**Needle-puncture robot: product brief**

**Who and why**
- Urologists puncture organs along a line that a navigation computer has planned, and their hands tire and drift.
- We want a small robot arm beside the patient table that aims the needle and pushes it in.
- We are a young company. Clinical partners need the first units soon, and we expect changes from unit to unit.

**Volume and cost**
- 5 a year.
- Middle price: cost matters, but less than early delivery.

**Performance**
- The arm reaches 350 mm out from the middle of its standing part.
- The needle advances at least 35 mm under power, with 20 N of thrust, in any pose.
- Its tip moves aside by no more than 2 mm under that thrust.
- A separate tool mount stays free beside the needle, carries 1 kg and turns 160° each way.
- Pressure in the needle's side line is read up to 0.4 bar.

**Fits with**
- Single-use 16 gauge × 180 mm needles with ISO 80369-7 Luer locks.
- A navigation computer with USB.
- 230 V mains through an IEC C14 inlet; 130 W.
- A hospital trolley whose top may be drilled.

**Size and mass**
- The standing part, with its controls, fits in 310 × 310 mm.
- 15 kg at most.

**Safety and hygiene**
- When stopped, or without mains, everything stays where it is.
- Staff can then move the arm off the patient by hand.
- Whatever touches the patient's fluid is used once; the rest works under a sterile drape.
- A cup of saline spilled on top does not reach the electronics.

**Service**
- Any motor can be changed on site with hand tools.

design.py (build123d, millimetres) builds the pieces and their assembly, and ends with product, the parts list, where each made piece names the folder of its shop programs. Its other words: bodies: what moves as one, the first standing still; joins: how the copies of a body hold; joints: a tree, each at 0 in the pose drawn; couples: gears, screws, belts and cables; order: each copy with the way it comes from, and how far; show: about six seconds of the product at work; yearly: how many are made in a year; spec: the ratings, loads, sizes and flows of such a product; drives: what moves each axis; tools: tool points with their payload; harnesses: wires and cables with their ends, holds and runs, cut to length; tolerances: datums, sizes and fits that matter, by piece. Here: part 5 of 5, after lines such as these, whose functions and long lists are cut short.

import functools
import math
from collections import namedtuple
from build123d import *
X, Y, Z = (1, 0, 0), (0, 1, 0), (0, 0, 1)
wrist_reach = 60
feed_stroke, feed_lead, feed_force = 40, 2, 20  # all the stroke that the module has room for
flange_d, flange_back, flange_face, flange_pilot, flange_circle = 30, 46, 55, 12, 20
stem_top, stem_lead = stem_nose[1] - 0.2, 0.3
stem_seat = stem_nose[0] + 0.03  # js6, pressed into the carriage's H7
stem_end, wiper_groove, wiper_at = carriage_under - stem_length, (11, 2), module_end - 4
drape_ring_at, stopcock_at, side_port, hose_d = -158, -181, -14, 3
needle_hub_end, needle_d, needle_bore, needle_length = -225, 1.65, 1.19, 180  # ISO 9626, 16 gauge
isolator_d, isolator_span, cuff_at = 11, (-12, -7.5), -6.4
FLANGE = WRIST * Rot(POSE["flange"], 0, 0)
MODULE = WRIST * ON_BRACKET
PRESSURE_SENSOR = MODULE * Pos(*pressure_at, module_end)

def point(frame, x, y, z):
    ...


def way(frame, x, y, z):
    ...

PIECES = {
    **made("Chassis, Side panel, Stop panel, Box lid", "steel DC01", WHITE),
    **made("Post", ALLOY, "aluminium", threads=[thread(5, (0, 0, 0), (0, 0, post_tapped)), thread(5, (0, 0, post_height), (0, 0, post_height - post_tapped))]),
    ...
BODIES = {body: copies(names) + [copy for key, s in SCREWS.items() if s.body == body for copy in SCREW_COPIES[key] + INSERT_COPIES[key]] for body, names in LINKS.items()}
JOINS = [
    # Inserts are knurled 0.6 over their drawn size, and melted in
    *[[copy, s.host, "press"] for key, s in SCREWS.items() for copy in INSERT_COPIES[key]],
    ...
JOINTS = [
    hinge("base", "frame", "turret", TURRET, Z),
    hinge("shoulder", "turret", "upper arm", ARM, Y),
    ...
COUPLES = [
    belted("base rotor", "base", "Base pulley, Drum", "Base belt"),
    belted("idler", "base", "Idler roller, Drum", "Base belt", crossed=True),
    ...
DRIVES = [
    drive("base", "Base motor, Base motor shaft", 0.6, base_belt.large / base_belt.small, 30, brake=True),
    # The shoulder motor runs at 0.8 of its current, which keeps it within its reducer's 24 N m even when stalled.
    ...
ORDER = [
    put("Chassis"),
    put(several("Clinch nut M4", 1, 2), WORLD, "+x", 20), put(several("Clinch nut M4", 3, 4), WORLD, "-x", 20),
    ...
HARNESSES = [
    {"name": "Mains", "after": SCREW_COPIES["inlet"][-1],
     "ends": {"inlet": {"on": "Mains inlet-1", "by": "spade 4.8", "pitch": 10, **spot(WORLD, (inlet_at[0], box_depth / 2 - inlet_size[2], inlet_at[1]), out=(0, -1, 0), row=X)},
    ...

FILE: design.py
product = {
    "name": "Puncture robot",
    "yearly": 5,
    "pieces": PIECES,
    "bodies": BODIES,
    "joins": JOINS,
    "joints": JOINTS,
    "couples": COUPLES,
    "drives": DRIVES,
    # At full reach the payload needs the box bolted to its trolley; trolley and bolts are left out
    "tools": [{"on": "Tool flange-1", "at": point(FLANGE, wrist_reach, 0, 0), "payload_kg": 1}],
    "tolerances": {"Outlet stem": {"features": [{"at": [stem_seat / 2, 0, stem_top / 2], "size": "js6", "ra": 0.8}]}},
    "order": ORDER,
    "harnesses": HARNESSES,
    "show": [{"move": {"base": 45, "shoulder": -22, "elbow": 14, "roll": 15, "bend": -35, "flange": 90}, "seconds": 1.8},
             {"move": {"base": -12, "shoulder": -8, "elbow": 3, "roll": -6, "bend": -12, "flange": 0}, "seconds": 1.8},
             {"move": {"feed": feed_stroke}, "seconds": 1.4},
             {"move": {"feed": 0}, "seconds": 1},
             {"move": {"base": 0, "shoulder": 0, "elbow": 0, "roll": 0, "bend": 0}, "seconds": 1}],
    "spec": {"grams": 13500,
             "volts": 230, "watts": 130,
             "flows": [{"of": "water", "bar": 0.4, "in": point(MODULE, 0, 0, needle_hub_end - needle_length + 6),
                        "out": point(MODULE, 0, side_port + 1, stopcock_at), "bore": 0.8},
                       {"of": "air", "bar": 0.4, "in": point(PRESSURE_SENSOR, 0, 0, isolator_span[1] - 1.2), "out": point(PRESSURE_SENSOR, 0, 0, 2), "bore": 0.8}],
             "loads": [{"on": "Outlet stem-1", "newtons": feed_force, "way": way(MODULE, *Z), "at": point(MODULE, 0, 0, stem_end)},
                       {"on": "Tool flange-1", "newtons": 10, "way": [0, 0, -1], "at": point(FLANGE, flange_face, 0, 0)}]},
}
